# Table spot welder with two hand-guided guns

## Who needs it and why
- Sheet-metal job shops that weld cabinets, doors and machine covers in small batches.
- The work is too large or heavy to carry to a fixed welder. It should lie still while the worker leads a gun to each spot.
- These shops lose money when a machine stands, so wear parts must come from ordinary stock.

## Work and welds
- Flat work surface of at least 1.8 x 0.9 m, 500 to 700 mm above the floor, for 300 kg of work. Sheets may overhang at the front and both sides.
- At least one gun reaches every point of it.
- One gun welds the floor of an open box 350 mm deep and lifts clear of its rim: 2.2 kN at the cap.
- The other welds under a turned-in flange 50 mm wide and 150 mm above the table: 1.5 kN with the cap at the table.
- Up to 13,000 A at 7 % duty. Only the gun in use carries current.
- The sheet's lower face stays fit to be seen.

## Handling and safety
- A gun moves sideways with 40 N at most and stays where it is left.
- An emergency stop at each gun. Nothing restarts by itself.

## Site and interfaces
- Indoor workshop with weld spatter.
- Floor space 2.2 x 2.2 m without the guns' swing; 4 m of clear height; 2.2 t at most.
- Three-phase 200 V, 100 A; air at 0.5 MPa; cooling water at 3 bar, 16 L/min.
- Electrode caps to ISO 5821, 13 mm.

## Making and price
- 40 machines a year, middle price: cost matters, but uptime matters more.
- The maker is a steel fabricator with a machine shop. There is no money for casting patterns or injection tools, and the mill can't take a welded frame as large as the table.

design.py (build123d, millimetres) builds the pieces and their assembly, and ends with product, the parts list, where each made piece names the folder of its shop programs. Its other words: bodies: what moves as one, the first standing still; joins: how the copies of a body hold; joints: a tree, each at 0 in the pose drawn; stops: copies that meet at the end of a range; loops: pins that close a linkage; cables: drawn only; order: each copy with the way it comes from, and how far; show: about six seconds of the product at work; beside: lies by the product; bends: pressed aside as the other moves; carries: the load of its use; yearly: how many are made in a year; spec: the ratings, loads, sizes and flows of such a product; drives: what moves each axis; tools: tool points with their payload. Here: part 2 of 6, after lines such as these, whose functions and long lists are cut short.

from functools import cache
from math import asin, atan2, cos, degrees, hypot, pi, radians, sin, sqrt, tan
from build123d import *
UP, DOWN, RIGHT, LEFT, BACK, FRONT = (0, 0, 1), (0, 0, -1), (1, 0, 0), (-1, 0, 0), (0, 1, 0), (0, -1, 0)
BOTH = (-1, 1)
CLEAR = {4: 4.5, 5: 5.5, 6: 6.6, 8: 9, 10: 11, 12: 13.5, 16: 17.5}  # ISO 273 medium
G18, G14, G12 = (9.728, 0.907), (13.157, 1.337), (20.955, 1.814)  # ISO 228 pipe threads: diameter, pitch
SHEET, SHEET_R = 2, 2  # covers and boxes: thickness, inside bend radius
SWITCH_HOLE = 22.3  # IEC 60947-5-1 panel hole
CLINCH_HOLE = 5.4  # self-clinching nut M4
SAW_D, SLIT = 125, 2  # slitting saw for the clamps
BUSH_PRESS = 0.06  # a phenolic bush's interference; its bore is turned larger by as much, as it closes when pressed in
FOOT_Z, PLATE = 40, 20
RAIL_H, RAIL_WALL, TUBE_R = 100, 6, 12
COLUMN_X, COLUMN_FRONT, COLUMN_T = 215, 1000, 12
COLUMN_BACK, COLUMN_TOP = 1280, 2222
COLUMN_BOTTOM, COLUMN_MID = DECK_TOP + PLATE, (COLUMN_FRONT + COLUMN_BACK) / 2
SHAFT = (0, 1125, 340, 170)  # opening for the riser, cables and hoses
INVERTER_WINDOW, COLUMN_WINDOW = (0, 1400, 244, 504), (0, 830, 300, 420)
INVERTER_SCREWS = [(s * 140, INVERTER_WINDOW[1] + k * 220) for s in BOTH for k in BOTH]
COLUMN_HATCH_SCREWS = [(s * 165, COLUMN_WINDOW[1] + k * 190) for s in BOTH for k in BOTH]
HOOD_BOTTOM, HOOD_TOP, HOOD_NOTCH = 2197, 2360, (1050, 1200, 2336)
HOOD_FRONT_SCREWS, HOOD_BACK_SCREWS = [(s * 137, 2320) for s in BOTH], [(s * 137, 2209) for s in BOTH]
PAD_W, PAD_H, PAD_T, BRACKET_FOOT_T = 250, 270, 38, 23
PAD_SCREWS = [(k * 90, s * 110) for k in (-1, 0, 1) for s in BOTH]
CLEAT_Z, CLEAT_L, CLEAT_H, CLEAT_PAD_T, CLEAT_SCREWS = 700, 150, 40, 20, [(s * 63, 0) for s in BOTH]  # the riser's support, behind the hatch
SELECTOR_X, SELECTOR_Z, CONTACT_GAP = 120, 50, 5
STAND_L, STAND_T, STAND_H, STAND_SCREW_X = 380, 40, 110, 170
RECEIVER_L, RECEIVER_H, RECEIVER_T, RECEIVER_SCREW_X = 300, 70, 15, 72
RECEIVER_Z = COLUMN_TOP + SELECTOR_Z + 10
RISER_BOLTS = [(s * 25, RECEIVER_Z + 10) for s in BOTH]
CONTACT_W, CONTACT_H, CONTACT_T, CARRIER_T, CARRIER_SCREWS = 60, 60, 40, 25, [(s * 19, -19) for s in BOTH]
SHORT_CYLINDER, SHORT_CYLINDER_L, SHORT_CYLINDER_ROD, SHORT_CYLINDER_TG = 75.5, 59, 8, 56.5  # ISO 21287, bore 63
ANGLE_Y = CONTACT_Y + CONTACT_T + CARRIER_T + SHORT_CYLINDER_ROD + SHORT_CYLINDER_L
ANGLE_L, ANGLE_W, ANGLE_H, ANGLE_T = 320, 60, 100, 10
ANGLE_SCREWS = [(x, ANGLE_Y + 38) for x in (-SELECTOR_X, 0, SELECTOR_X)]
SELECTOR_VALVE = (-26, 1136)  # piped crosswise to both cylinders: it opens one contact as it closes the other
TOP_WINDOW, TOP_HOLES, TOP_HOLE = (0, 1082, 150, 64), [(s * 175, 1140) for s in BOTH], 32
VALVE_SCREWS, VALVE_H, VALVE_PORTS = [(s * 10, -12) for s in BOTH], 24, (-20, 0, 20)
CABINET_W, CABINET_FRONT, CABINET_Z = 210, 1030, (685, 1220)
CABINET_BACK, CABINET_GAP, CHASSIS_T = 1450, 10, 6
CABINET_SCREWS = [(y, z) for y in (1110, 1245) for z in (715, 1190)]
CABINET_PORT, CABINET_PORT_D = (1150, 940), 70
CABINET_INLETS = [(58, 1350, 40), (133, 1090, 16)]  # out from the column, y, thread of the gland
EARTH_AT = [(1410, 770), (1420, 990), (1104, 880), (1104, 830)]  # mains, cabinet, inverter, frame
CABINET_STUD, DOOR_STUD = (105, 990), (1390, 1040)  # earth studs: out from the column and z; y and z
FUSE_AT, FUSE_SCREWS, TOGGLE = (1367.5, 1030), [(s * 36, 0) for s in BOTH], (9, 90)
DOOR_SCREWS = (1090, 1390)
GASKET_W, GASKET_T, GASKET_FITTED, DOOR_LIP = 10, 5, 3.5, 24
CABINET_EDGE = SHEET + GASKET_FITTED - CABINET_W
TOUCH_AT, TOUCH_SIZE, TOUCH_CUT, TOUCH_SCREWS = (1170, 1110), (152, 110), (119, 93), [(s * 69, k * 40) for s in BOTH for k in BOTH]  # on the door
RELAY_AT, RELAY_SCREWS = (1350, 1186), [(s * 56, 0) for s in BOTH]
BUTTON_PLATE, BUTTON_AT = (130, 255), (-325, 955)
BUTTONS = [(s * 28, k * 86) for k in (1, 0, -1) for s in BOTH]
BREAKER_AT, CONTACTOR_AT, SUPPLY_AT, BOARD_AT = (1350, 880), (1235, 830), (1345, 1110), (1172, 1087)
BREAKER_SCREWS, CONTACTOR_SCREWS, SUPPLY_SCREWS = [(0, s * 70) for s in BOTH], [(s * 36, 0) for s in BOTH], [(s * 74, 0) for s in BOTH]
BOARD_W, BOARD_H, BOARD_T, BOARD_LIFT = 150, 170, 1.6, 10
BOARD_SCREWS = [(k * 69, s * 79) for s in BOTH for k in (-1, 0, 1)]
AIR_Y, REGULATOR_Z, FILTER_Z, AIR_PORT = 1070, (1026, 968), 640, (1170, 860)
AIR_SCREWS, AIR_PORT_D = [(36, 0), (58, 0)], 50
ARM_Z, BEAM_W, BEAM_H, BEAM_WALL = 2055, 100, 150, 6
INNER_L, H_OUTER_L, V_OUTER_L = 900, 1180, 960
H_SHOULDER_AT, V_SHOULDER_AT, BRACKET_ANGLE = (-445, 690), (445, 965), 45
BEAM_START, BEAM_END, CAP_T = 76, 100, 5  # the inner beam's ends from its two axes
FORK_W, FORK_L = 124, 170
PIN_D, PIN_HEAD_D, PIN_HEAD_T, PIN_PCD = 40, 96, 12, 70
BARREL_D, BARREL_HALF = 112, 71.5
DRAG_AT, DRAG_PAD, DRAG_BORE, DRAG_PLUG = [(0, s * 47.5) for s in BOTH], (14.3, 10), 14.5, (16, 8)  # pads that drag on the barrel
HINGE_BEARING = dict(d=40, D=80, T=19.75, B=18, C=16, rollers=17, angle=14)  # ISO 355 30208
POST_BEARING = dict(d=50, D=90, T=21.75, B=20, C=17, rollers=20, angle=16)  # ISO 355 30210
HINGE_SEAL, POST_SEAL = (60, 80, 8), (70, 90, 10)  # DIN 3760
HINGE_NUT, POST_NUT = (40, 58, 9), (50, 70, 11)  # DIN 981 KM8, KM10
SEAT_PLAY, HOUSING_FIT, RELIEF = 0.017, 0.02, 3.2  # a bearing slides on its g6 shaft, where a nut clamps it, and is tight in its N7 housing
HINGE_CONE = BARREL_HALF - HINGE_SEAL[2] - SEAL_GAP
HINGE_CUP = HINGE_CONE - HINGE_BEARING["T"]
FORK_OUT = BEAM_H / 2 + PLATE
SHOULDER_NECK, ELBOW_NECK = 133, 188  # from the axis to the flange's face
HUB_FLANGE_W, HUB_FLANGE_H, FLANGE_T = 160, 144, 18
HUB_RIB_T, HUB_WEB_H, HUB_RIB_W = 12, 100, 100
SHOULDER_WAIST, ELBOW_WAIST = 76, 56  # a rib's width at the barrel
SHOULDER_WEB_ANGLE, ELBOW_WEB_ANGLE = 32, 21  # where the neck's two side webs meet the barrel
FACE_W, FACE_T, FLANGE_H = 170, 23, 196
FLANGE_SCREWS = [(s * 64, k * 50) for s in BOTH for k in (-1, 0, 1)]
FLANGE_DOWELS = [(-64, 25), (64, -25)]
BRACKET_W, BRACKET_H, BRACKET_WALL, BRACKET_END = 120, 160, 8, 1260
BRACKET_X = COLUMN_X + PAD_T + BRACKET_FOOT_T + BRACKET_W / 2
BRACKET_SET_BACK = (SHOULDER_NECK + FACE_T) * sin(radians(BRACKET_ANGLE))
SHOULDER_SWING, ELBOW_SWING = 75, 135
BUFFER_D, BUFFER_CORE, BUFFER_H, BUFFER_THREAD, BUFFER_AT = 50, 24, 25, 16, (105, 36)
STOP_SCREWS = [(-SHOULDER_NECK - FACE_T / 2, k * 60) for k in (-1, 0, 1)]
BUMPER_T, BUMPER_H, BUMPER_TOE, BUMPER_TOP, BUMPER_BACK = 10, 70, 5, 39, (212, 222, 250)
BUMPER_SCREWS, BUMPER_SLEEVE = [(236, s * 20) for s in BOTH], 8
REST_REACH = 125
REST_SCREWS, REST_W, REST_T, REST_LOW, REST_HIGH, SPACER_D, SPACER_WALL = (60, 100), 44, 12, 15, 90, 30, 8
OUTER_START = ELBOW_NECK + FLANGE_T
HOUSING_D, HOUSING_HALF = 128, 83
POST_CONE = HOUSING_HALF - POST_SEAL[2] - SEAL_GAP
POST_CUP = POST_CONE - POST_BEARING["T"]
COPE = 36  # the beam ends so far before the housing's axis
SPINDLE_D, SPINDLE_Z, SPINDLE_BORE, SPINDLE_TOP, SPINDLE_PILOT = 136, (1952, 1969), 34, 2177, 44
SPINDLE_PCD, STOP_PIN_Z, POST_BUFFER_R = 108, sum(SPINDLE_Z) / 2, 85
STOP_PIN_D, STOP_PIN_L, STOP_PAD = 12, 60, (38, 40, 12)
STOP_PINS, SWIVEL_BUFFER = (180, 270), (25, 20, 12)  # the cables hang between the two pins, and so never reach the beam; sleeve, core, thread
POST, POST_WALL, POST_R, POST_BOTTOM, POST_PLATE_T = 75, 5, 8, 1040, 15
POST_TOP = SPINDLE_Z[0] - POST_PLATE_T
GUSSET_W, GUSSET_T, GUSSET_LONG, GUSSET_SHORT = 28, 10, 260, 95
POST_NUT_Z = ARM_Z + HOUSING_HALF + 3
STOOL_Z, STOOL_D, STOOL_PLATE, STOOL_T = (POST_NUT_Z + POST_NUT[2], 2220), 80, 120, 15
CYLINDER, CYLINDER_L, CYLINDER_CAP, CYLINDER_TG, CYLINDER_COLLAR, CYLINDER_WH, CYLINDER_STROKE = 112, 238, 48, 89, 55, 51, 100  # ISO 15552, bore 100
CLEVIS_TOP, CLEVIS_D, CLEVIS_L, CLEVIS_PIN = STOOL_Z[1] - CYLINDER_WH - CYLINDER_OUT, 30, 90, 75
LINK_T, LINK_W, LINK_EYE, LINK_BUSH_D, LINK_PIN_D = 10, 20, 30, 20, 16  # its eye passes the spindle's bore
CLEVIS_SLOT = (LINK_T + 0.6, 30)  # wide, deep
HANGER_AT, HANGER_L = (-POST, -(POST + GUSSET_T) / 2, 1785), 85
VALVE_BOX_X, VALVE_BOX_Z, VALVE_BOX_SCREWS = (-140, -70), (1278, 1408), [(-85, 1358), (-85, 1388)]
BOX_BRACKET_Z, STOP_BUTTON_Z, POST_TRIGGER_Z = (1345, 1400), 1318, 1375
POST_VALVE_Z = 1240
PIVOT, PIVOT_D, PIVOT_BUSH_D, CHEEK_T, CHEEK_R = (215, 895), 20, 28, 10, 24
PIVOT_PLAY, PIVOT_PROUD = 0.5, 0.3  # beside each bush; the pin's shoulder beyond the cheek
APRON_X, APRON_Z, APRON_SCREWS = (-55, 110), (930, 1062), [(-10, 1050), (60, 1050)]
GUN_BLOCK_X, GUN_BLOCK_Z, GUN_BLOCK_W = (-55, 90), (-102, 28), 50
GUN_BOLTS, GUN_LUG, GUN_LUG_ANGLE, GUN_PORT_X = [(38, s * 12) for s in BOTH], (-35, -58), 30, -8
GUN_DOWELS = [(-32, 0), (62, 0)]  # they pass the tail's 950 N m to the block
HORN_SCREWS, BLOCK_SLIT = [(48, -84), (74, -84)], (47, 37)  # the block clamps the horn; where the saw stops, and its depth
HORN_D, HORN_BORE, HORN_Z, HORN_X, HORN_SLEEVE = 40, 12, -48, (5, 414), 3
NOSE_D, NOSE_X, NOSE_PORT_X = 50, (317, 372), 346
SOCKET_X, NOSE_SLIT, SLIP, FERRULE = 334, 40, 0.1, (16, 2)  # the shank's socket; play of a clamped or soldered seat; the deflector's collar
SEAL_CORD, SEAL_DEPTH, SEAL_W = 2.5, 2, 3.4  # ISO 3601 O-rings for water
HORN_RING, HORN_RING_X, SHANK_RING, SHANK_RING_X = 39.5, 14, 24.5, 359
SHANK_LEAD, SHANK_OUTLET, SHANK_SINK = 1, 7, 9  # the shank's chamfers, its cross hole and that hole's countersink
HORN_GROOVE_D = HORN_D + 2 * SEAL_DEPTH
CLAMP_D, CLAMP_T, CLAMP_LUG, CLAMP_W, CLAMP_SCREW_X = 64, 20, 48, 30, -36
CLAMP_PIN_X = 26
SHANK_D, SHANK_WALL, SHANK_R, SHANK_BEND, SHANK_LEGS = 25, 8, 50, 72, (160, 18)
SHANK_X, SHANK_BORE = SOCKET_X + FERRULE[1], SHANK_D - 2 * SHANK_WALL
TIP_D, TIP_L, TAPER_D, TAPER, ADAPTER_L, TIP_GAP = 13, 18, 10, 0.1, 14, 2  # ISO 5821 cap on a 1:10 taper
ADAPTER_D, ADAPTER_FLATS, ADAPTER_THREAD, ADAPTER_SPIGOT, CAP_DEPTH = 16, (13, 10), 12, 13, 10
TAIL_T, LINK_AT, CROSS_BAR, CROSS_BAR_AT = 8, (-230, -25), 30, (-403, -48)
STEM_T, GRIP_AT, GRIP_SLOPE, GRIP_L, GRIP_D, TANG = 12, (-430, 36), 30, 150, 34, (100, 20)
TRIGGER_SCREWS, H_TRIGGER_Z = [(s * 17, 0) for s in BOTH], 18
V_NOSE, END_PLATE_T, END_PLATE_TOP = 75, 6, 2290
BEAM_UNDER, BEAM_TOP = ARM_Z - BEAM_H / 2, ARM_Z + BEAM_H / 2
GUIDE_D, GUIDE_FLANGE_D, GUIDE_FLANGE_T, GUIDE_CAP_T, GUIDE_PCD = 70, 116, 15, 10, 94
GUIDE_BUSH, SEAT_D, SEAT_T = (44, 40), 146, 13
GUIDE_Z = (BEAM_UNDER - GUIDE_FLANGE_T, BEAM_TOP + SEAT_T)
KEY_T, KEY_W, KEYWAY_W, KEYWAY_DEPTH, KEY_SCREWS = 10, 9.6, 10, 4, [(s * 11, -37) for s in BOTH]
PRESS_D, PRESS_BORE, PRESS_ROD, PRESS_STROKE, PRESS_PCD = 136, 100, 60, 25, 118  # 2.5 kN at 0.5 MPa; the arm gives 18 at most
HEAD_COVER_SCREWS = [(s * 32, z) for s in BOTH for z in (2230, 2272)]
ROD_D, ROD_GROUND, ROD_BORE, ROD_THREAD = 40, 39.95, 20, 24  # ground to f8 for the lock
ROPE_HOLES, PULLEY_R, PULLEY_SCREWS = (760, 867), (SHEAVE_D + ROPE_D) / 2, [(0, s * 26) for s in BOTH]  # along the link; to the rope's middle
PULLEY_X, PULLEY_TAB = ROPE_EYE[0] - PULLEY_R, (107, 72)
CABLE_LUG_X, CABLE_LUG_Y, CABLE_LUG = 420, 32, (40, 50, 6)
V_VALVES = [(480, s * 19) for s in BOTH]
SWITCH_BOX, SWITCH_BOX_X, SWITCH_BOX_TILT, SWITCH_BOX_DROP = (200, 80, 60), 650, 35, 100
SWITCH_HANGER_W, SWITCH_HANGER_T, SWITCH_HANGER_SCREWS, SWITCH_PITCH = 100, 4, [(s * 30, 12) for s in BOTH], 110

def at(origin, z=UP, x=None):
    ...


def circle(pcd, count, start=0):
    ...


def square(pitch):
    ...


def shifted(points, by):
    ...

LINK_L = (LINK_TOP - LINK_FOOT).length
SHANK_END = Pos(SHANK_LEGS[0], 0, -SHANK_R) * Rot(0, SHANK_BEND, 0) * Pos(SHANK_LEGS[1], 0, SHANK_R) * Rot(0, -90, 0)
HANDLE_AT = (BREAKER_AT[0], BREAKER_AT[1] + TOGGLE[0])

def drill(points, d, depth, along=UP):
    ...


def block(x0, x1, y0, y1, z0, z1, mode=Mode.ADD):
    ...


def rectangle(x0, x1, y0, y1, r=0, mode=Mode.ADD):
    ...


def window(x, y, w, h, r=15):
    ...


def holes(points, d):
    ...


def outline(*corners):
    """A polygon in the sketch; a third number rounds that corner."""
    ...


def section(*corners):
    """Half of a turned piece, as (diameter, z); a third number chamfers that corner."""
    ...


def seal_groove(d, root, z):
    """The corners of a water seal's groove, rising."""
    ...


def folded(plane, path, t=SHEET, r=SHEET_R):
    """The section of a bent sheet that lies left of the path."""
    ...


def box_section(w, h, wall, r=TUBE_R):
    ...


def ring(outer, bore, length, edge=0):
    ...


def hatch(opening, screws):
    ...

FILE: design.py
def make_column_front():
    with BuildPart() as plate:
        with BuildSketch():
            rectangle(-COLUMN_X, COLUMN_X, COLUMN_BOTTOM, COLUMN_TOP)
        extrude(amount=COLUMN_T)
    return plate.part


def make_cleat_pad():
    """Inside the column's front, it takes the screws of the riser's cleats."""
    with BuildPart() as pad:
        with BuildSketch():
            Rectangle(CLEAT_L, CLEAT_H)
            holes(CLEAT_SCREWS, 8)
        extrude(amount=CLEAT_PAD_T)
    return pad.part


def make_column_back():
    with BuildPart() as plate:
        with BuildSketch():
            rectangle(-COLUMN_X, COLUMN_X, COLUMN_BOTTOM, COLUMN_TOP)
            window(*INVERTER_WINDOW, 6)
            window(*COLUMN_WINDOW)
            holes(INVERTER_SCREWS, 8)
            holes(COLUMN_HATCH_SCREWS + HOOD_BACK_SCREWS, 6)
        extrude(amount=COLUMN_T)
    return plate.part


def column_side(port, port_d, screws, screw_d):
    with BuildPart() as plate:
        with BuildSketch():
            rectangle(COLUMN_FRONT + COLUMN_T, COLUMN_BACK - COLUMN_T, COLUMN_BOTTOM, COLUMN_TOP)
            holes([port], port_d)
            holes(screws, screw_d)
        extrude(amount=COLUMN_T)
    return plate.part


def make_column_left():
    return column_side(CABINET_PORT, CABINET_PORT_D, CABINET_SCREWS, 8)


def make_column_right():
    return column_side(AIR_PORT, AIR_PORT_D, [p for z in (*REGULATOR_Z, FILTER_Z) for p in shifted(AIR_SCREWS, (AIR_Y, z))], 6)


def make_diaphragm():
    with BuildPart() as plate:
        with BuildSketch():
            rectangle(COLUMN_T - COLUMN_X, COLUMN_X - COLUMN_T, COLUMN_FRONT + COLUMN_T, COLUMN_BACK - COLUMN_T)
            window(*SHAFT)
        extrude(amount=COLUMN_T)
    return plate.part


def make_column_top():
    with BuildPart() as plate:
        with BuildSketch():
            rectangle(COLUMN_T - COLUMN_X, COLUMN_X - COLUMN_T, COLUMN_FRONT + COLUMN_T, COLUMN_BACK - COLUMN_T)
            window(*TOP_WINDOW, 8)
            holes(TOP_HOLES, TOP_HOLE)
            holes(ANGLE_SCREWS + [(s * STAND_SCREW_X, COLUMN_FRONT + STAND_T - 14) for s in BOTH], 10)
            holes(shifted(VALVE_SCREWS, SELECTOR_VALVE), 4)
        extrude(amount=COLUMN_T)
    return plate.part


def make_shoulder_pad():
    with BuildPart() as pad:
        with BuildSketch():
            Rectangle(PAD_W, PAD_H)
            holes(PAD_SCREWS, 16)
        extrude(amount=PAD_T)
    return pad.part


def make_column_hatch():
    return hatch(COLUMN_WINDOW, COLUMN_HATCH_SCREWS)


def make_hood():
    x, y0, y1, bend = COLUMN_X + SHEET + 0.5, COLUMN_FRONT - SHEET, COLUMN_BACK + SHEET, SHEET + SHEET_R
    with BuildPart() as hood:
        extrude(folded(Plane.YZ, [(y1, HOOD_BOTTOM), (y1, HOOD_TOP), (y0, HOOD_TOP), (y0, HOOD_BOTTOM)]), x - bend, both=True)
        extrude(folded(Plane.XZ.offset(-COLUMN_MID), [(x, HOOD_BOTTOM), (x, HOOD_TOP), (-x, HOOD_TOP), (-x, HOOD_BOTTOM)]), (y1 - y0) / 2 - bend, both=True)
        block(-x, x, *HOOD_NOTCH[:2], HOOD_BOTTOM, HOOD_NOTCH[2], Mode.SUBTRACT)  # the cables leave here
        drill([(u, y0, z) for u, z in HOOD_FRONT_SCREWS], CLEAR[6], SHEET, BACK)
        drill([(u, y1, z) for u, z in HOOD_BACK_SCREWS], CLEAR[6], SHEET, FRONT)
    return hood.part


# ---------------------------------------------------------------- gun selector


def make_receiver_stand():
    with BuildPart() as stand:
        block(-STAND_L / 2, STAND_L / 2, 0, STAND_T, 0, STAND_H)
        drill([(s * STAND_SCREW_X, STAND_T - 14, 0) for s in BOTH], CLEAR[10], STAND_H)
        drill([(s * RECEIVER_SCREW_X, STAND_T, RECEIVER_Z - COLUMN_TOP) for s in BOTH], 8, 26, FRONT)
        drill([(x, 0, z - COLUMN_TOP) for x, z in HOOD_FRONT_SCREWS], 6, 20, BACK)
    return stand.part


def make_receiver():
    with BuildPart() as bar:
        with BuildSketch():
            Rectangle(RECEIVER_L, RECEIVER_H)
            holes(shifted(RISER_BOLTS, (0, -RECEIVER_Z)), 12)
            holes([(s * RECEIVER_SCREW_X, 0) for s in BOTH], CLEAR[8])
        extrude(amount=RECEIVER_T)
    return bar.part


def make_selector_contact():
    """Its contact face lies on z = 0."""
    with BuildPart() as contact:
        block(-CONTACT_W / 2, CONTACT_W / 2, -CONTACT_H / 2, CONTACT_H / 2, -CONTACT_T, 0)
        drill([(0, CONTACT_H / 2, -CONTACT_T / 2)], 12, 26, FRONT)
        drill([(x, y, 0) for x, y in CARRIER_SCREWS], CLEAR[6], CONTACT_T, DOWN)
        drill([(x, y, 0) for x, y in CARRIER_SCREWS], 11, 8, DOWN)
    return contact.part


def make_contact_carrier():
    """Its foot slides on the column's top and keeps the contact from turning."""
    with BuildPart() as carrier:
        block(-CONTACT_W / 2, CONTACT_W / 2, 0.3 - SELECTOR_Z, CONTACT_H / 2, -CARRIER_T, 0)
        drill([(0, 0, 0)], CLEAR[10], CARRIER_T, DOWN)
        drill([(0, 0, 0)], 22, 15, DOWN)
        drill([(x, y, 0) for x, y in CARRIER_SCREWS], 6, CARRIER_T, DOWN)
    return carrier.part


def make_cylinder_angle():
    with BuildPart() as angle:
        block(-ANGLE_L / 2, ANGLE_L / 2, 0, ANGLE_T, 0, ANGLE_H)
        block(-ANGLE_L / 2, ANGLE_L / 2, 0, ANGLE_W, 0, ANGLE_T)
        drill([(x, y - ANGLE_Y, 0) for x, y in ANGLE_SCREWS], CLEAR[10], ANGLE_T)
        drill([(x, 0, z) for s in BOTH for x, z in shifted(square(SHORT_CYLINDER_TG), (s * SELECTOR_X, SELECTOR_Z))], CLEAR[8], ANGLE_T, BACK)
    return angle.part


# ---------------------------------------------------------------- control cabinet


def make_cabinet():
    """Its right wall lies on x = 0. Roof and floor are welded on all round, and the door's gasket seals the rim."""
    z0, z1 = CABINET_Z[0] + SHEET, CABINET_Z[1] - SHEET
    with BuildPart() as cabinet:
        extrude(folded(Plane.XY.offset(z0), [(CABINET_EDGE, CABINET_FRONT), (0, CABINET_FRONT), (0, CABINET_BACK), (CABINET_EDGE, CABINET_BACK)]), z1 - z0)
        drill([(0, y, z) for y, z in CABINET_SCREWS], CLEAR[8], SHEET, LEFT)
        drill([(0, *CABINET_PORT)], CABINET_PORT_D, SHEET, LEFT)
        drill([(x + COLUMN_X, CABINET_FRONT, z) for x, z in shifted(BUTTONS, BUTTON_AT)], SWITCH_HOLE, SHEET, BACK)
        drill([(-CABINET_STUD[0], CABINET_BACK, CABINET_STUD[1])], 6, SHEET, FRONT)
    return cabinet.part


def cabinet_end(inlets):
    bend = SHEET + SHEET_R
    with BuildPart() as end:
        with BuildSketch():
            add(outline((CABINET_EDGE, CABINET_FRONT), (0, CABINET_FRONT, bend), (0, CABINET_BACK, bend), (CABINET_EDGE, CABINET_BACK)))
            holes([(14 - CABINET_W, y) for y in DOOR_SCREWS], CLINCH_HOLE)
            for out, y, d in inlets:
                holes([(-out, y)], d + 0.4)
        extrude(amount=SHEET)
    return end.part


def make_cabinet_roof():
    return cabinet_end([])


def make_cabinet_floor():
    return cabinet_end(CABINET_INLETS)


def make_cabinet_door():
    """A lid that laps over the cabinet on all sides."""
    y0, y1, z0, z1, bend = CABINET_FRONT - SHEET - 0.5, CABINET_BACK + SHEET + 0.5, CABINET_Z[0] - SHEET, CABINET_Z[1] + SHEET, SHEET + SHEET_R
    with BuildPart() as door:
        extrude(folded(Plane.XZ.offset(-(y0 + y1) / 2), [(DOOR_LIP, z1), (0, z1), (0, z0), (DOOR_LIP, z0)]), (y1 - y0) / 2 - bend, both=True)
        extrude(folded(Plane.XY.offset((z0 + z1) / 2), [(DOOR_LIP, y1), (0, y1), (0, y0), (DOOR_LIP, y0)]), (z1 - z0) / 2 - bend, both=True)
        drill([(14, y, z) for y in DOOR_SCREWS for z in (z0, z1 - SHEET)], CLEAR[4], SHEET)
        drill([(0, *DOOR_STUD)], 6, SHEET, RIGHT)
        drill([(0, *HANDLE_AT)], SWITCH_HOLE, SHEET, RIGHT)
        drill([(0, y, z) for y, z in shifted(TOUCH_SCREWS, TOUCH_AT)], CLINCH_HOLE, SHEET, RIGHT)
        with BuildSketch(Plane.YZ):
            with Locations(TOUCH_AT):
                RectangleRounded(*TOUCH_CUT, 2)
        extrude(amount=SHEET, mode=Mode.SUBTRACT)
    return door.part


def make_button_plate():
    with BuildPart() as plate:
        with BuildSketch():
            RectangleRounded(*BUTTON_PLATE, 8)
            holes(BUTTONS, SWITCH_HOLE)
        extrude(amount=SHEET)
    return plate.part


def make_chassis_plate():
    with BuildPart() as plate:
        with BuildSketch():
            rectangle(CABINET_FRONT + 60, CABINET_BACK - 15, CABINET_Z[0] + 12, CABINET_Z[1] - 12, 5)
            holes(CABINET_SCREWS, CLEAR[8])
            holes([CABINET_PORT], CABINET_PORT_D)
            holes(shifted(BREAKER_SCREWS, BREAKER_AT) + shifted(CONTACTOR_SCREWS, CONTACTOR_AT) + shifted(FUSE_SCREWS, FUSE_AT) + shifted(SUPPLY_SCREWS, SUPPLY_AT) + shifted(RELAY_SCREWS, RELAY_AT), 4)
            holes(shifted(BOARD_SCREWS, BOARD_AT), 3)
            holes(EARTH_AT, 6)
        extrude(amount=CHASSIS_T)
    return plate.part


def make_timer_board():
    with BuildPart() as board:
        with BuildSketch():
            Rectangle(BOARD_W, BOARD_H)
            holes(BOARD_SCREWS, 3.2)
        extrude(amount=BOARD_T)
    return board.part


# ---------------------------------------------------------------- shoulders, elbows and inner links


def make_bracket_foot():
    with BuildPart() as foot:
        with BuildSketch():
            RectangleRounded(PAD_W - 10, PAD_H - 6, 6)
            holes(PAD_SCREWS, CLEAR[16])
        extrude(amount=BRACKET_FOOT_T)
    return foot.part


def bracket_length(shoulder):
    return BRACKET_END - shoulder[1] + abs(shoulder[0]) - BRACKET_X - 2 * BRACKET_SET_BACK


def bracket_tube(length):
    """Square at z = 0, mitred at the shoulder's end."""
    with BuildPart() as tube:
        extrude(box_section(BRACKET_W, BRACKET_H, BRACKET_WALL), length + BRACKET_W)
        split(bisect_by=Plane((0, 0, length), z_dir=(sin(radians(BRACKET_ANGLE)), 0, cos(radians(BRACKET_ANGLE)))), keep=Keep.BOTTOM)
    return tube.part


def make_long_bracket():
    return bracket_tube(bracket_length(H_SHOULDER_AT))


def make_short_bracket():
    return bracket_tube(bracket_length(V_SHOULDER_AT))


def tube_cap(w, h):
    with BuildPart() as cap:
        with BuildSketch():
            RectangleRounded(w - 4, h - 4, TUBE_R - 2)
            holes([(0, 0)], 6)  # vents the weld
        extrude(amount=CAP_T)
    return cap.part


def make_bracket_cap():
    return tube_cap(BRACKET_W, BRACKET_H)


def flange(w, h, t, screw_d):
    with BuildPart() as plate:
        with BuildSketch():
            RectangleRounded(w, h, 6)
            holes(FLANGE_SCREWS, screw_d)
            holes(FLANGE_DOWELS, 8)
        extrude(amount=t)
    return plate.part


def make_link_flange():
    return flange(HUB_FLANGE_W, FLANGE_H, FLANGE_T, CLEAR[12])


def make_bracket_face():
    with BuildPart() as face:
        add(flange(FACE_W, FLANGE_H, FACE_T, 12))
        drill([(u, -FLANGE_H / 2, FACE_T / 2) for _, u in STOP_SCREWS], 10, 25, BACK)
    return face.part


def make_swing_stop():
    """The buffers under the fork meet its two straight edges."""
    reach = hypot(*BUFFER_AT)
    edge = radians(SHOULDER_SWING) + atan2(BUFFER_AT[1], BUFFER_AT[0]) + asin(BUFFER_D / 2 / reach)
    x, y, root = (reach + BUFFER_D / 2) * cos(edge), (reach + BUFFER_D / 2) * sin(edge), -SHOULDER_NECK - FACE_T
    with BuildPart() as stop:
        with BuildSketch():
            add(outline((0, 0), (x, y, 4), (root, FACE_W / 2 - 8), (root, 8 - FACE_W / 2), (x, -y, 4)))
            Circle(PIN_HEAD_D / 2 + 5, mode=Mode.SUBTRACT)
            holes(STOP_SCREWS, CLEAR[10])
        extrude(amount=PLATE)
    return stop.part


def barrel(outer, half, cup, bearing):
    seat, shoulder = bearing["D"] - HOUSING_FIT, bearing["D"] - 10
    with BuildPart() as piece:
        revolve(section((outer, -half, 2), (outer, half, 2), (seat, half, 1), (seat, cup), (shoulder, cup), (shoulder, -cup), (seat, -cup), (seat, -half, 1)), Axis.Z)
    return piece.part


def make_hub_barrel():
    return barrel(BARREL_D, BARREL_HALF, HINGE_CUP, HINGE_BEARING)


def hub_rib(neck, waist):
    narrow, wide, end = waist / 2, HUB_RIB_W / 2, FLANGE_T - neck
    with BuildPart() as rib:
        with BuildSketch():
            add(outline((0, narrow), (end + 55, narrow, 30), (end, wide), (end, -wide), (end + 55, -narrow, 30), (0, -narrow)))
            Circle(BARREL_D / 2, mode=Mode.SUBTRACT)
        extrude(amount=HUB_RIB_T)
    return rib.part


def web_end(angle):
    return -BARREL_D / 2 * cos(radians(angle))


def hub_web(neck, angle):
    """Two of them and the ribs close the neck to a box, against the weld force's twist. Its mitre lies on the barrel."""
    end, skew = web_end(angle), HUB_RIB_T / 2 * tan(radians(angle))
    with BuildPart() as web:
        extrude(outline((FLANGE_T - neck, -HUB_RIB_T / 2), (end - skew, -HUB_RIB_T / 2), (end + skew, HUB_RIB_T / 2), (FLANGE_T - neck, HUB_RIB_T / 2)), HUB_WEB_H / 2, both=True)
    return web.part


def make_shoulder_rib():
    return hub_rib(SHOULDER_NECK, SHOULDER_WAIST)


def make_elbow_rib():
    return hub_rib(ELBOW_NECK, ELBOW_WAIST)


def make_shoulder_web():
    return hub_web(SHOULDER_NECK, SHOULDER_WEB_ANGLE)


def make_elbow_web():
    return hub_web(ELBOW_NECK, ELBOW_WEB_ANGLE)


def make_hub_flange():
    return flange(HUB_FLANGE_W, HUB_FLANGE_H, FLANGE_T, CLEAR[12])


def make_elbow_flange():
    """Tapped: the screws' heads lie on the outer link's side, clear of the folded inner beam."""
    return flange(HUB_FLANGE_W, HUB_FLANGE_H, FLANGE_T, 12)


def make_hinge_pin():
    """The bearings' seat is ground to g6; the thread takes a KM8 nut."""
    seat, head, top = PIN_D - SEAT_PLAY, -FORK_OUT - PIN_HEAD_T, FORK_OUT + HINGE_NUT[2] + 3
    thread = HINGE_NUT[0]
    with BuildPart() as pin:
        revolve(section((0, head), (PIN_HEAD_D, head, 1.5), (PIN_HEAD_D, -FORK_OUT, 0.5), (PIN_D - 1, -FORK_OUT), (PIN_D - 1, RELIEF - FORK_OUT), (seat, RELIEF - FORK_OUT), (seat, FORK_OUT - 8), (PIN_D - 2.4, FORK_OUT - 8),
                        (PIN_D - 2.4, FORK_OUT - 4), (thread, FORK_OUT - 4), (thread, top, 1.2), (0, top)), Axis.Z)
        drill([(x, y, head) for x, y in circle(PIN_PCD, 4)], CLEAR[10], PIN_HEAD_T)
    return pin.part


def make_hinge_spacer():
    return ring(HINGE_SEAL[0], PIN_D + 0.1, BEAM_H / 2 - HINGE_CONE, 0.8)


def make_hinge_sleeve():
    return ring(HINGE_SEAL[0] - 0.04, PIN_D + 0.03, FORK_OUT + 1 - HINGE_CONE, 1)


def distance_tube(cup, bearing):
    """The nut clamps both cones against it; it is faced to suit its pair, for a light preload. Its collar keeps it near the axis until the shaft is in."""
    half, bore, outer, collar = cup + bearing["T"] - bearing["B"], bearing["d"] + 0.5, bearing["d"] + 8, bearing["D"] - 12
    with BuildPart() as tube:
        revolve(section((bore, -half, 1), (outer, -half), (outer, -5), (collar, -5, 1), (collar, 5, 1), (outer, 5), (outer, half), (bore, half, 1)), Axis.Z)
    return tube.part


def make_hinge_tube():
    return distance_tube(HINGE_CUP, HINGE_BEARING)


def make_drag_pad():
    """Each of a hinge's two is pressed on with 300 N, set by its plug: about 12 N m of drag. An arm 3 mm a metre out of level pulls with 6."""
    d, length = DRAG_PAD
    with BuildPart() as pad:
        revolve(section((0, 0), (d, 0, 0.5), (d, length, 0.5), (0, length)), Axis.Z)
    return pad.part


def fork_plate(bore, tapped):
    with BuildPart() as plate:
        with BuildSketch():
            Circle(FORK_W / 2)
            add(outline((0, -FORK_W / 2), (FORK_L, -FORK_W / 2, 12), (FORK_L, FORK_W / 2, 12), (0, FORK_W / 2)))
            holes([(0, 0)], bore)
            for points, d in tapped:
                holes(points, d)
        extrude(amount=PLATE)
    return plate.part


def make_upper_fork():
    with BuildPart() as fork:
        add(fork_plate(HINGE_SEAL[0], [([(x, 0) for x in REST_SCREWS], 10), (DRAG_AT, DRAG_BORE)]))
        drill([(x, y, PLATE) for x, y in DRAG_AT], DRAG_PLUG[0], DRAG_PLUG[1] + 5, DOWN)
    return fork.part


def make_lower_fork():
    return fork_plate(PIN_D + 0.03, [(circle(PIN_PCD, 4), 10), ([(BUFFER_AT[0], s * BUFFER_AT[1]) for s in BOTH], BUFFER_THREAD)])


def beam(start, end):
    """A link's box section along x."""
    with BuildPart() as tube:
        extrude(Plane.YZ.offset(start) * box_section(BEAM_W, BEAM_H, BEAM_WALL), end - start)
    return tube.part


INNER_BEAM = (BEAM_START + CAP_T, INNER_L - BEAM_END - CAP_T)


def make_inner_beam():
    with BuildPart() as tube:
        add(beam(*INNER_BEAM))
        for s in BOTH:
            drill([(INNER_L - x, s * BEAM_W / 2, z) for x, z in BUMPER_SCREWS], 6, BEAM_WALL, (0, -s, 0))
    return tube.part


def make_beam_cap():
    return tube_cap(BEAM_W, BEAM_H)


def make_elbow_bumper():
    """The sides of the elbow's two flanges meet its slope flat."""
    fold, (top, foot, end) = radians(180 - ELBOW_SWING), BUMPER_BACK
    toe, crest = ((HUB_FLANGE_W / 2 + (BEAM_W / 2 + z) * cos(fold)) / sin(fold) for z in (BUMPER_TOE, BUMPER_TOP))
    with BuildPart() as pad:
        extrude(Plane.XZ * outline((toe, 0), (end, 0), (end, BUMPER_T, 2), (foot, BUMPER_T, 4), (top, BUMPER_TOP, 4), (crest, BUMPER_TOP, 4), (toe, BUMPER_TOE, 2)), BUMPER_H / 2, both=True)
        drill(BUMPER_SCREWS, BUMPER_SLEEVE - 0.3, BUMPER_T)
    return pad.part


def make_cable_rest():
    with BuildPart() as rest:
        with BuildSketch():
            rectangle(-REST_REACH, REST_SCREWS[1] + 20, -REST_W / 2, REST_W / 2, 8)
            holes([(x, 0) for x in REST_SCREWS], CLEAR[10])
        extrude(amount=REST_T)
    return rest.part


def make_cable_cross():
    with BuildPart() as cross:
        with BuildSketch():
            rectangle(-75, 220, -REST_W / 2, REST_W / 2, 8)
            rectangle(-15 - REST_W / 2, -15 + REST_W / 2, -90, 170, 8)
            holes([(x, 0) for x in REST_SCREWS], CLEAR[10])
            holes([(200, 0), (-55, 0)], 14)
        extrude(amount=REST_T)
    return cross.part


def make_short_spacer():
    return ring(SPACER_D, SPACER_D - 2 * SPACER_WALL, REST_LOW)


def make_long_spacer():
    return ring(SPACER_D, SPACER_D - 2 * SPACER_WALL, REST_HIGH)


# ---------------------------------------------------------------- H link and post


def make_h_beam():
    with BuildPart() as tube:
        add(beam(OUTER_START, H_OUTER_L - COPE))
        drill([(H_OUTER_L, 0, -BEAM_H / 2)], HOUSING_D, BEAM_H)
        drill([(H_OUTER_L - POST_BUFFER_R, 0, -BEAM_H / 2)], 12, BEAM_WALL)
    return tube.part


def make_stop_pad():
    """Inside the beam, it backs the thin wall under the stop bolt."""
    with BuildPart() as pad:
        with BuildSketch():
            RectangleRounded(*STOP_PAD[:2], 3)
            holes([(0, 0)], 12)
        extrude(amount=STOP_PAD[2])
    return pad.part


def make_post_housing():
    return barrel(HOUSING_D, HOUSING_HALF, POST_CUP, POST_BEARING)


SPINDLE_SCREWS = circle(SPINDLE_PCD, 8, 22.5)


def make_post_spindle():
    """Hollow for the cylinder's rod; the bearings' seat is ground to g6; the thread takes a KM10 nut and the stool."""
    (z0, z1), seat, thread, relief, shoulder = SPINDLE_Z, POST_BEARING["d"] - SEAT_PLAY, POST_NUT[0], POST_NUT_Z - 8, ARM_Z - POST_CONE
    with BuildPart() as spindle:
        revolve(section((SPINDLE_BORE, z0 - 5), (SPINDLE_PILOT, z0 - 5, 1), (SPINDLE_PILOT, z0), (SPINDLE_D, z0, 1), (SPINDLE_D, z1, 1.5), (POST_SEAL[0], z1), (POST_SEAL[0], shoulder, 1), (thread - 1, shoulder),
                        (thread - 1, shoulder + RELIEF), (seat, shoulder + RELIEF), (seat, relief), (thread - 2.4, relief), (thread - 2.4, relief + 4), (thread, relief + 4), (thread, SPINDLE_TOP, 1.2), (SPINDLE_BORE, SPINDLE_TOP)), Axis.Z)
        drill([(x, y, z0) for x, y in SPINDLE_SCREWS], 8, z1 - z0)
        with Locations(*[Rot(0, 0, angle) for angle in STOP_PINS]):
            drill([(SPINDLE_D / 2, 0, STOP_PIN_Z)], STOP_PIN_D, STOP_PIN_L / 2 + 2, LEFT)
    return spindle.part


def make_post_bearing_tube():
    return distance_tube(POST_CUP, POST_BEARING)


def make_post_spacer():
    return ring(POST_SEAL[0], POST_BEARING["d"] + 0.1, POST_NUT_Z - ARM_Z - POST_CONE, 0.8)


def make_stool_nut():
    """It screws onto the spindle and centres the cylinder's ISO 15552 collar."""
    (z0, z1), thread, collar = STOOL_Z, POST_BEARING["d"], CYLINDER_COLLAR + 0.2
    with BuildPart() as nut:
        revolve(section((thread, z0), (STOOL_D, z0, 1), (STOOL_D, z1 - STOOL_T), (STOOL_D - 10, z1 - STOOL_T), (STOOL_D - 10, z1 - 3, 1), (collar, z1 - 3, 1), (collar, SPINDLE_TOP), (thread, SPINDLE_TOP)), Axis.Z)
    return nut.part


def make_stool_plate():
    with BuildPart() as plate:
        with BuildSketch():
            RectangleRounded(STOOL_PLATE, STOOL_PLATE, 12)
            holes([(0, 0)], STOOL_D - 9.6)
            holes(square(CYLINDER_TG), CLEAR[10])
        extrude(amount=STOOL_T)
    return plate.part


def clevis_blank():
    """Its top bears on the shoulder of the cylinder's rod, M20 x 1.5."""
    with BuildPart() as blank:
        revolve(section((0, -CLEVIS_L), (CLEVIS_D, -CLEVIS_L, 1), (CLEVIS_D, 0, 1), (20, 0), (20, -46), (0, -46)), Axis.Z)
    return blank.part


def make_clevis():
    with BuildPart() as clevis:
        add(clevis_blank())
        block(-CLEVIS_D, CLEVIS_D, -CLEVIS_SLOT[0] / 2, CLEVIS_SLOT[0] / 2, -CLEVIS_L, CLEVIS_SLOT[1] - CLEVIS_L, Mode.SUBTRACT)
        drill([(0, -CLEVIS_D / 2, -CLEVIS_PIN)], 10, CLEVIS_D, BACK)
    return clevis.part


def make_pull_link():
    with BuildPart() as link:
        with BuildSketch():
            rectangle(0, LINK_L, -LINK_W / 2, LINK_W / 2)
            Circle(12)
            with Locations((LINK_L, 0)):
                Circle(LINK_EYE / 2)
            holes([(0, 0)], 10.03)
            holes([(LINK_L, 0)], LINK_BUSH_D)
        extrude(amount=LINK_T / 2, both=True)
    return link.part


def make_link_bush():
    """One from each side: they insulate the link from the gun, and keep it in the middle."""
    collar, end = LINK_T / 2 + 0.4, GUN_BLOCK_W / 2 - 0.1
    with BuildPart() as bush:
        revolve(section((LINK_PIN_D, 0), (LINK_BUSH_D - 0.1, 0, 0.5), (LINK_BUSH_D - 0.1, collar), (28, collar), (28, end, 0.5), (LINK_PIN_D, end, 0.5)), Axis.Z)
    return bush.part


def make_link_pin():
    """Its nut seats on the shoulder, so that no thread is bent and no bush is squeezed."""
    d, grip = LINK_PIN_D - 0.06, GUN_BLOCK_W + 2 * TAIL_T + PIVOT_PROUD
    with BuildPart() as pin:
        revolve(section((0, 6), (24, 6, 1), (24, 0), (d, 0), (d, -grip, 0.3), (9.4, -grip), (9.4, -grip - 2.5), (12, -grip - 2.5), (12, -grip - 11, 1), (0, -grip - 11)), Axis.Z)
    return pin.part


def make_post_tube():
    with BuildPart() as tube:
        extrude(Plane.XY.offset(POST_BOTTOM) * box_section(POST, POST, POST_WALL, POST_R), POST_TOP - POST_BOTTOM)
        drill([(-POST / 2, y, POST_VALVE_Z + x) for x, y in VALVE_SCREWS], 4, POST_WALL, RIGHT)
    return tube.part


def make_post_plate():
    with BuildPart() as plate:
        with BuildSketch():
            Circle(SPINDLE_D / 2)
            holes([(0, 0)], SPINDLE_PILOT + 0.4)
            holes(SPINDLE_SCREWS, CLEAR[8])
        extrude(amount=POST_PLATE_T)
    return plate.part


def gusset(width, height):
    with BuildPart() as plate:
        extrude(outline((0, 0), (0, -height), (5, -height), (width, -8), (width, 0)), GUSSET_T / 2, both=True)
    return plate.part


def make_long_gusset():
    return gusset(GUSSET_W, GUSSET_LONG)


def make_short_gusset():
    return gusset(GUSSET_W, GUSSET_SHORT)


def make_cable_hanger():
    with BuildPart() as tube:
        extrude(box_section(POST, POST, POST_WALL, POST_R), HANGER_L)
    return tube.part


def make_post_cheek():
    (x, z), heel = PIVOT, POST_R - POST / 2
    with BuildPart() as cheek:
        with BuildSketch():
            add(outline((heel, POST_BOTTOM + 82), (heel, POST_BOTTOM - 10, 6), (25, POST_BOTTOM - 10, 30), (x - CHEEK_R * cos(radians(50)), z - CHEEK_R * sin(radians(50))),
                        (x + CHEEK_R * cos(radians(45)), z + CHEEK_R * sin(radians(45))), (22, POST_BOTTOM + 82, 10)))
            with Locations(PIVOT):
                Circle(CHEEK_R)
            holes([PIVOT], PIVOT_D)
            holes(APRON_SCREWS, 5)
        extrude(amount=CHEEK_T)
    return cheek.part


def make_apron():
    (x0, x1), (z0, z1) = APRON_X, APRON_Z
    with BuildPart() as apron:
        with BuildSketch():
            add(outline((x0, z1, 3), (x0, z1 - 30, 10), (x0 + 25, z0 + 15, 10), (x1, z0, 10), (x1, z1, 3)))
            holes(APRON_SCREWS, CLEAR[5])
        extrude(amount=SHEET)
    return apron.part


def make_apron_strip():
    with BuildPart() as strip:
        with BuildSketch():
            rectangle(-20, 30, -9, 9, 2)
            holes([(0, 0)], CLEAR[5])
        extrude(amount=SHEET)
    return strip.part


def make_box_bracket():
    with BuildPart() as tube:
        extrude(Plane.XY.offset(BOX_BRACKET_Z[0]) * Pos(-POST, 0) * box_section(POST, POST, POST_WALL, POST_R), BOX_BRACKET_Z[1] - BOX_BRACKET_Z[0])
        for s in BOTH:
            drill([(x, s * POST / 2, z) for x, z in VALVE_BOX_SCREWS], 4, POST_WALL, (0, -s, 0))
    return tube.part

def make_valve_box():
    (x0, x1), (z0, z1), y, bend = VALVE_BOX_X, VALVE_BOX_Z, POST / 2 + SHEET, SHEET + SHEET_R
    with BuildPart() as box:
        extrude(folded(Plane.XY.offset(z0), [(x1, y), (x0, y), (x0, -y), (x1, -y)]), z1 - z0 - bend)
        extrude(folded(Plane.XZ, [(x1, z1), (x0, z1), (x0, z0)]), y - bend, both=True)
        for s in BOTH:
            drill([(x, s * y, z) for x, z in VALVE_BOX_SCREWS], CLEAR[4], SHEET, (0, -s, 0))
        drill([(x0, 0, STOP_BUTTON_Z)], SWITCH_HOLE, SHEET, RIGHT)
        drill([(x0, u, POST_TRIGGER_Z) for u, _ in TRIGGER_SCREWS], CLINCH_HOLE, SHEET, RIGHT)
    return box.part


# ---------------------------------------------------------------- H gun
# Its copper is aged chromium copper C18200, yield 380 MPa; the shank is bent before it is aged


def make_gun_block():
    """Slit from below; two screws draw it shut. The horn's O-ring lies in a groove of the bore, behind the slit."""
    (x0, x1), (z0, z1), y = GUN_BLOCK_X, GUN_BLOCK_Z, GUN_BLOCK_W / 2
    with BuildPart() as piece:
        block(x0, x1, -y, y, z0, z1)
        drill([(0, -y, 0)], PIVOT_BUSH_D, 2 * y, BACK)
        drill([(x, -y, z) for x, z in GUN_BOLTS], CLEAR[10], 2 * y, BACK)
        drill([(x, -y, z) for x, z in GUN_DOWELS + HORN_SCREWS], 10, 2 * y, BACK)
        drill([(x, -y, z) for x, z in HORN_SCREWS], CLEAR[10], y, BACK)
        drill([(GUN_LUG[0], -y, GUN_LUG[1])], 12, 26, BACK)
        drill([(x1, 0, HORN_Z)], HORN_D, x1 - HORN_X[0], LEFT)
        drill([(HORN_RING_X + SEAL_W / 2, 0, HORN_Z)], HORN_GROOVE_D, SEAL_W, LEFT)
        drill([(x1, 0, HORN_Z)], HORN_BORE, x1 - GUN_PORT_X + 8, LEFT)
        drill([(GUN_PORT_X, y, HORN_Z)], G14[0], 14, FRONT)
        drill([(GUN_PORT_X, y, HORN_Z)], 8, y, FRONT)
        with BuildSketch(Plane.XZ):
            with Locations((BLOCK_SLIT[0] + SAW_D / 2, z0 + BLOCK_SLIT[1] - SAW_D / 2)):
                SlotCenterToCenter(SAW_D, SAW_D)
        extrude(amount=SLIT / 2, both=True, mode=Mode.SUBTRACT)
    return piece.part


def horn_blank():
    (x0, x1), d, bore = HORN_X, HORN_D - SLIP / 2, SHANK_D + SLIP
    with BuildPart() as blank:
        revolve(section((HORN_BORE, x0), (d, x0, 1.5), (d, NOSE_X[0]), (NOSE_D, NOSE_X[0], 1), (NOSE_D, NOSE_X[1], 1), (HORN_D, NOSE_X[1]), (HORN_D, x1, 1),
                        (bore, x1, 1), *seal_groove(bore, SHANK_D + 2 * SEAL_DEPTH, SHANK_RING_X)[::-1], (bore, SOCKET_X), (HORN_BORE, SOCKET_X)), Axis.Z)
    return blank.part


def make_horn():
    """The water goes along its bore into the deflector, and leaves by the port in its nose. A collar closes its slit end on the shank."""
    with BuildPart() as horn:
        add(horn_blank())
        drill([(NOSE_D / 2, 0, NOSE_PORT_X)], G14[0], 10, LEFT)
        drill([(NOSE_D / 2, 0, NOSE_PORT_X)], 7, NOSE_D / 2, LEFT)
        block(-SLIT / 2, SLIT / 2, -NOSE_D, NOSE_D, HORN_X[1] - NOSE_SLIT, HORN_X[1], Mode.SUBTRACT)
    return horn.part


def collar_blank():
    with BuildPart() as blank:
        with BuildSketch():
            Circle(CLAMP_D / 2)
            rectangle(-CLAMP_LUG, 0, -CLAMP_W / 2, CLAMP_W / 2, 4)
            holes([(0, 0)], HORN_D + 2 * SLIP)
        extrude(amount=CLAMP_T)
    return blank.part


def make_clamp_collar():
    """One clamps the H gun's shank. The other grips the V gun's holder, and by its pin keeps the electrode block from unscrewing."""
    with BuildPart() as collar:
        add(collar_blank())
        drill([(CLAMP_SCREW_X, -CLAMP_W / 2, CLAMP_T / 2)], 8, CLAMP_W, BACK)
        drill([(CLAMP_SCREW_X, -CLAMP_W / 2, CLAMP_T / 2)], CLEAR[8], CLAMP_W / 2, BACK)
        drill([(CLAMP_PIN_X, 0, 0)], 6 + SLIP, CLAMP_T / 2)
        block(-CLAMP_LUG, 0, -SLIT / 2, SLIT / 2, 0, CLAMP_T, Mode.SUBTRACT)
    return collar.part


def along_shank(outer, bore, beyond=0):
    """A tube on the shank's middle line."""
    corner = SHANK_LEGS[0] + SHANK_R * tan(radians(SHANK_BEND / 2))
    with BuildPart() as tube:
        with BuildLine():
            FilletPolyline((0, 0, 0), (corner, 0, 0), (SHANK_END * Pos(0, 0, -beyond)).position, radius=SHANK_R)
        with BuildSketch(Plane.YZ):
            Circle(outer / 2)
            Circle(bore / 2, mode=Mode.SUBTRACT)
        sweep()
    return tube.part


def make_shank():
    """Its rear end and its outlet pass through the O-ring in the horn, so their edges are chamfered."""
    with BuildPart() as shank:
        add(along_shank(SHANK_D, SHANK_BORE))
        chamfer([end.outer_wire().edge() for end in shank.faces().filter_by(GeomType.PLANE)], SHANK_LEAD)
        drill([(NOSE_PORT_X - SHANK_X, 0, 0)], SHANK_OUTLET, SHANK_D, BACK)
        with Locations(at((NOSE_PORT_X - SHANK_X, SHANK_D / 2, 0), FRONT)):
            Cone(SHANK_SINK / 2, 0, SHANK_SINK / 2, align=(Align.CENTER, Align.CENTER, Align.MIN), mode=Mode.SUBTRACT)
        with Locations(SHANK_END):
            drill([(0, 0, 0)], ADAPTER_THREAD, ADAPTER_SPIGOT + 4)
    return shank.part


def adapter_blank():
    end, thread = ADAPTER_L + TIP_GAP + 8, ADAPTER_THREAD
    with BuildPart() as blank:
        revolve(section((6, ADAPTER_SPIGOT), (thread, ADAPTER_SPIGOT, 1), (thread, 2.5), (thread - 2.2, 2.5), (thread - 2.2, 0), (ADAPTER_D, 0), (ADAPTER_D, -ADAPTER_L, 0.5),
                        (TAPER_D + 0.03 + TAPER * TIP_GAP, -ADAPTER_L), (TAPER_D + 0.03 - TAPER * 8, -end), (6, -end)), Axis.Z)
    return blank.part


def make_tip_adapter():
    """It screws in, M12 x 1.5, and is held by its flats while a cap is twisted off. Its 1:10 taper takes an ISO 5821 cap of 13."""
    across, length = ADAPTER_FLATS
    with BuildPart() as adapter:
        add(adapter_blank())
        for s in BOTH:
            block(-ADAPTER_D, ADAPTER_D, s * across / 2, s * ADAPTER_D, -ADAPTER_L, length - ADAPTER_L, Mode.SUBTRACT)
    return adapter.part


def make_pivot_bush():
    """It insulates the gun from its post; the cheek keeps it in."""
    seat, bore, face, rim = PIVOT_BUSH_D + BUSH_PRESS, PIVOT_D + BUSH_PRESS, GUN_BLOCK_W / 2 + TAIL_T, POST / 2 - PIVOT_PLAY
    with BuildPart() as bush:
        revolve(section((bore, 5), (seat, 5, 1), (seat, face), (45, face), (45, rim, 0.5), (bore, rim, 0.5)), Axis.Z)
    return bush.part


def make_pivot_pin():
    """Its nut seats on the shoulder, and leaves the cheeks free."""
    d, grip = PIVOT_D - 0.08, POST + 2 * CHEEK_T + PIVOT_PROUD
    with BuildPart() as pin:
        revolve(section((0, 8), (30, 8, 1.5), (30, 0), (d, 0), (d, -grip, 0.3), (13, -grip), (13, -grip - 3), (16, -grip - 3), (16, -grip - 26, 1.3), (0, -grip - 26)), Axis.Z)
    return pin.part


def make_tail_plate():
    (lx, lz), (bx, bz), half = LINK_AT, CROSS_BAR_AT, CROSS_BAR / 2 + 3
    with BuildPart() as plate:
        with BuildSketch():
            add(outline((GUN_BLOCK_X[1], -20, 4), (GUN_BLOCK_X[1], 26, 4), (-40, 26, 60), (lx, lz + 25), (bx - half, bz + half, 6), (bx - half, bz - half, 6), (lx, lz - 25, 100), (-45, -26, 60), (20, -26)))
            holes([(0, 0)], PIVOT_BUSH_D + 0.4)
            holes(GUN_BOLTS, CLEAR[10])
            holes(GUN_DOWELS, 10)
            holes([LINK_AT], LINK_PIN_D)
        extrude(amount=TAIL_T)
    return plate.part


def make_tail_bar():
    with BuildPart() as bar:
        Box(CROSS_BAR, CROSS_BAR, GUN_BLOCK_W)
    return bar.part


GRIP_SCREW = 55  # along the grip


def make_grip_stem():
    (x, z), (gx, gz) = CROSS_BAR_AT, GRIP_AT
    with BuildPart() as stem:
        with BuildSketch():
            add(outline((x - 12, z + CROSS_BAR / 2), (x + 12, z + CROSS_BAR / 2), (x + 12, gz + 28, 10), (x - 12, gz + 20)))
            with Locations(Pos(gx, gz) * Rot(0, 0, 180 + GRIP_SLOPE)):
                rectangle(-25, TANG[0], -TANG[1] / 2, TANG[1] / 2, 3)
                holes([(GRIP_SCREW, 0)], 5)
            holes([(x, H_TRIGGER_Z + u) for u, _ in TRIGGER_SCREWS], 4)
        extrude(amount=STEM_T / 2, both=True)
    return stem.part


def make_grip():
    r = GRIP_D / 2
    with BuildPart() as grip:
        with BuildSketch(Plane.XZ):
            with BuildLine():
                Polyline((r - 1, 12), (r + 2, 6), (r + 2, 0), (0, 0), (0, GRIP_L), (r - 5, GRIP_L), (r - 2, GRIP_L - 4))
                ThreePointArc((r - 2, GRIP_L - 4), (r, GRIP_L / 2), (r - 1, 12))
            make_face()
        revolve(axis=Axis.Z)
        block(-TANG[1] / 2 - 0.3, TANG[1] / 2 + 0.3, -STEM_T / 2 - 0.2, STEM_T / 2 + 0.2, 0, TANG[0] + 2, Mode.SUBTRACT)
        drill([(0, 0, GRIP_SCREW)], CLEAR[5], GRIP_D, BACK)
        drill([(0, STEM_T / 2 + 5, GRIP_SCREW)], 10, GRIP_D, BACK)
    return grip.part


# ---------------------------------------------------------------- V link and head


def make_v_beam():
    top, bottom = BEAM_H / 2 - BEAM_WALL, -BEAM_H / 2
    with BuildPart() as tube:
        add(beam(OUTER_START, V_OUTER_L + V_NOSE))
        drill([(V_OUTER_L, 0, bottom)], GUIDE_D + 0.4, BEAM_H)
        drill([(ROPE_HOLES[0], 0, top), (ROPE_HOLES[1], 0, bottom)], 20, BEAM_WALL)
        drill([(x, y, top) for valve in V_VALVES for x, y in shifted(VALVE_SCREWS, valve)], 4, BEAM_WALL)
        drill([(x, y, bottom) for x, y in shifted(SWITCH_HANGER_SCREWS, (SWITCH_BOX_X, 0))], 6, BEAM_WALL)
    return tube.part


def make_end_plate():
    with BuildPart() as plate:
        with BuildSketch():
            rectangle(-BEAM_W / 2, BEAM_W / 2, BEAM_UNDER, END_PLATE_TOP, 6)
            holes(HEAD_COVER_SCREWS, 6)
        extrude(amount=END_PLATE_T)
    return plate.part


def make_cable_lug():
    w, h, t = CABLE_LUG
    with BuildPart() as lug:
        with BuildSketch():
            add(outline((-w / 2, 0), (w / 2, 0), (w / 2, h, 12), (-w / 2, h, 12)))
            holes([(0, h - 16)], 14)
        extrude(amount=t)
    return lug.part


def make_guide_sleeve():
    (z0, z1), (seat, depth), pilot = GUIDE_Z, GUIDE_BUSH, PRESS_ROD - 0.1
    with BuildPart() as sleeve:
        revolve(section((seat, z0, 0.5), (GUIDE_D, z0, 1), (GUIDE_D, z1), (pilot, z1), (pilot, z1 + 2, 0.5), (seat, z1 + 2, 0.5), (seat, z1 + 2 - depth), (seat - 2, z1 + 2 - depth), (seat - 2, z0 + depth), (seat, z0 + depth)), Axis.Z)
    return sleeve.part


def make_guide_bush():
    """It guides the live rod, lets it slide lightly against the rope's offset, and insulates it from the arm. The cap keeps the lower one in, the barrel's lip the upper one."""
    return ring(GUIDE_BUSH[0] + 0.08, ROD_D + 0.35, GUIDE_BUSH[1], 0.4)


def guide_ring(outer, bore, t, *patterns):
    with BuildPart() as plate:
        with BuildSketch():
            Circle(outer / 2)
            holes([(0, 0)], bore)
            for points, d in patterns:
                holes(points, d)
        extrude(amount=t)
    return plate.part


GUIDE_SCREWS, PRESS_SCREWS = circle(GUIDE_PCD, 4, 45), circle(PRESS_PCD, 4, 45)


def make_guide_flange():
    return guide_ring(GUIDE_FLANGE_D, GUIDE_D + 0.4, GUIDE_FLANGE_T, (GUIDE_SCREWS, 8))


def make_cylinder_seat():
    return guide_ring(SEAT_D, GUIDE_D + 0.4, SEAT_T, (PRESS_SCREWS, 8))


def make_guide_cap():
    """Its tab carries the rope's pulley."""
    reach, w = PULLEY_TAB
    with BuildPart() as cap:
        with BuildSketch():
            Circle(GUIDE_FLANGE_D / 2)
            rectangle(-reach, 0, -w / 2, w / 2, 8)
            holes([(0, 0)], GUIDE_BUSH[0] - 1)
            holes([(PULLEY_X + 5, 0)], 18)  # for the rope
            holes(GUIDE_SCREWS, CLEAR[8])
            holes(KEY_SCREWS + shifted(PULLEY_SCREWS, (PULLEY_X, 0)), 6)
        extrude(amount=GUIDE_CAP_T)
    return cap.part
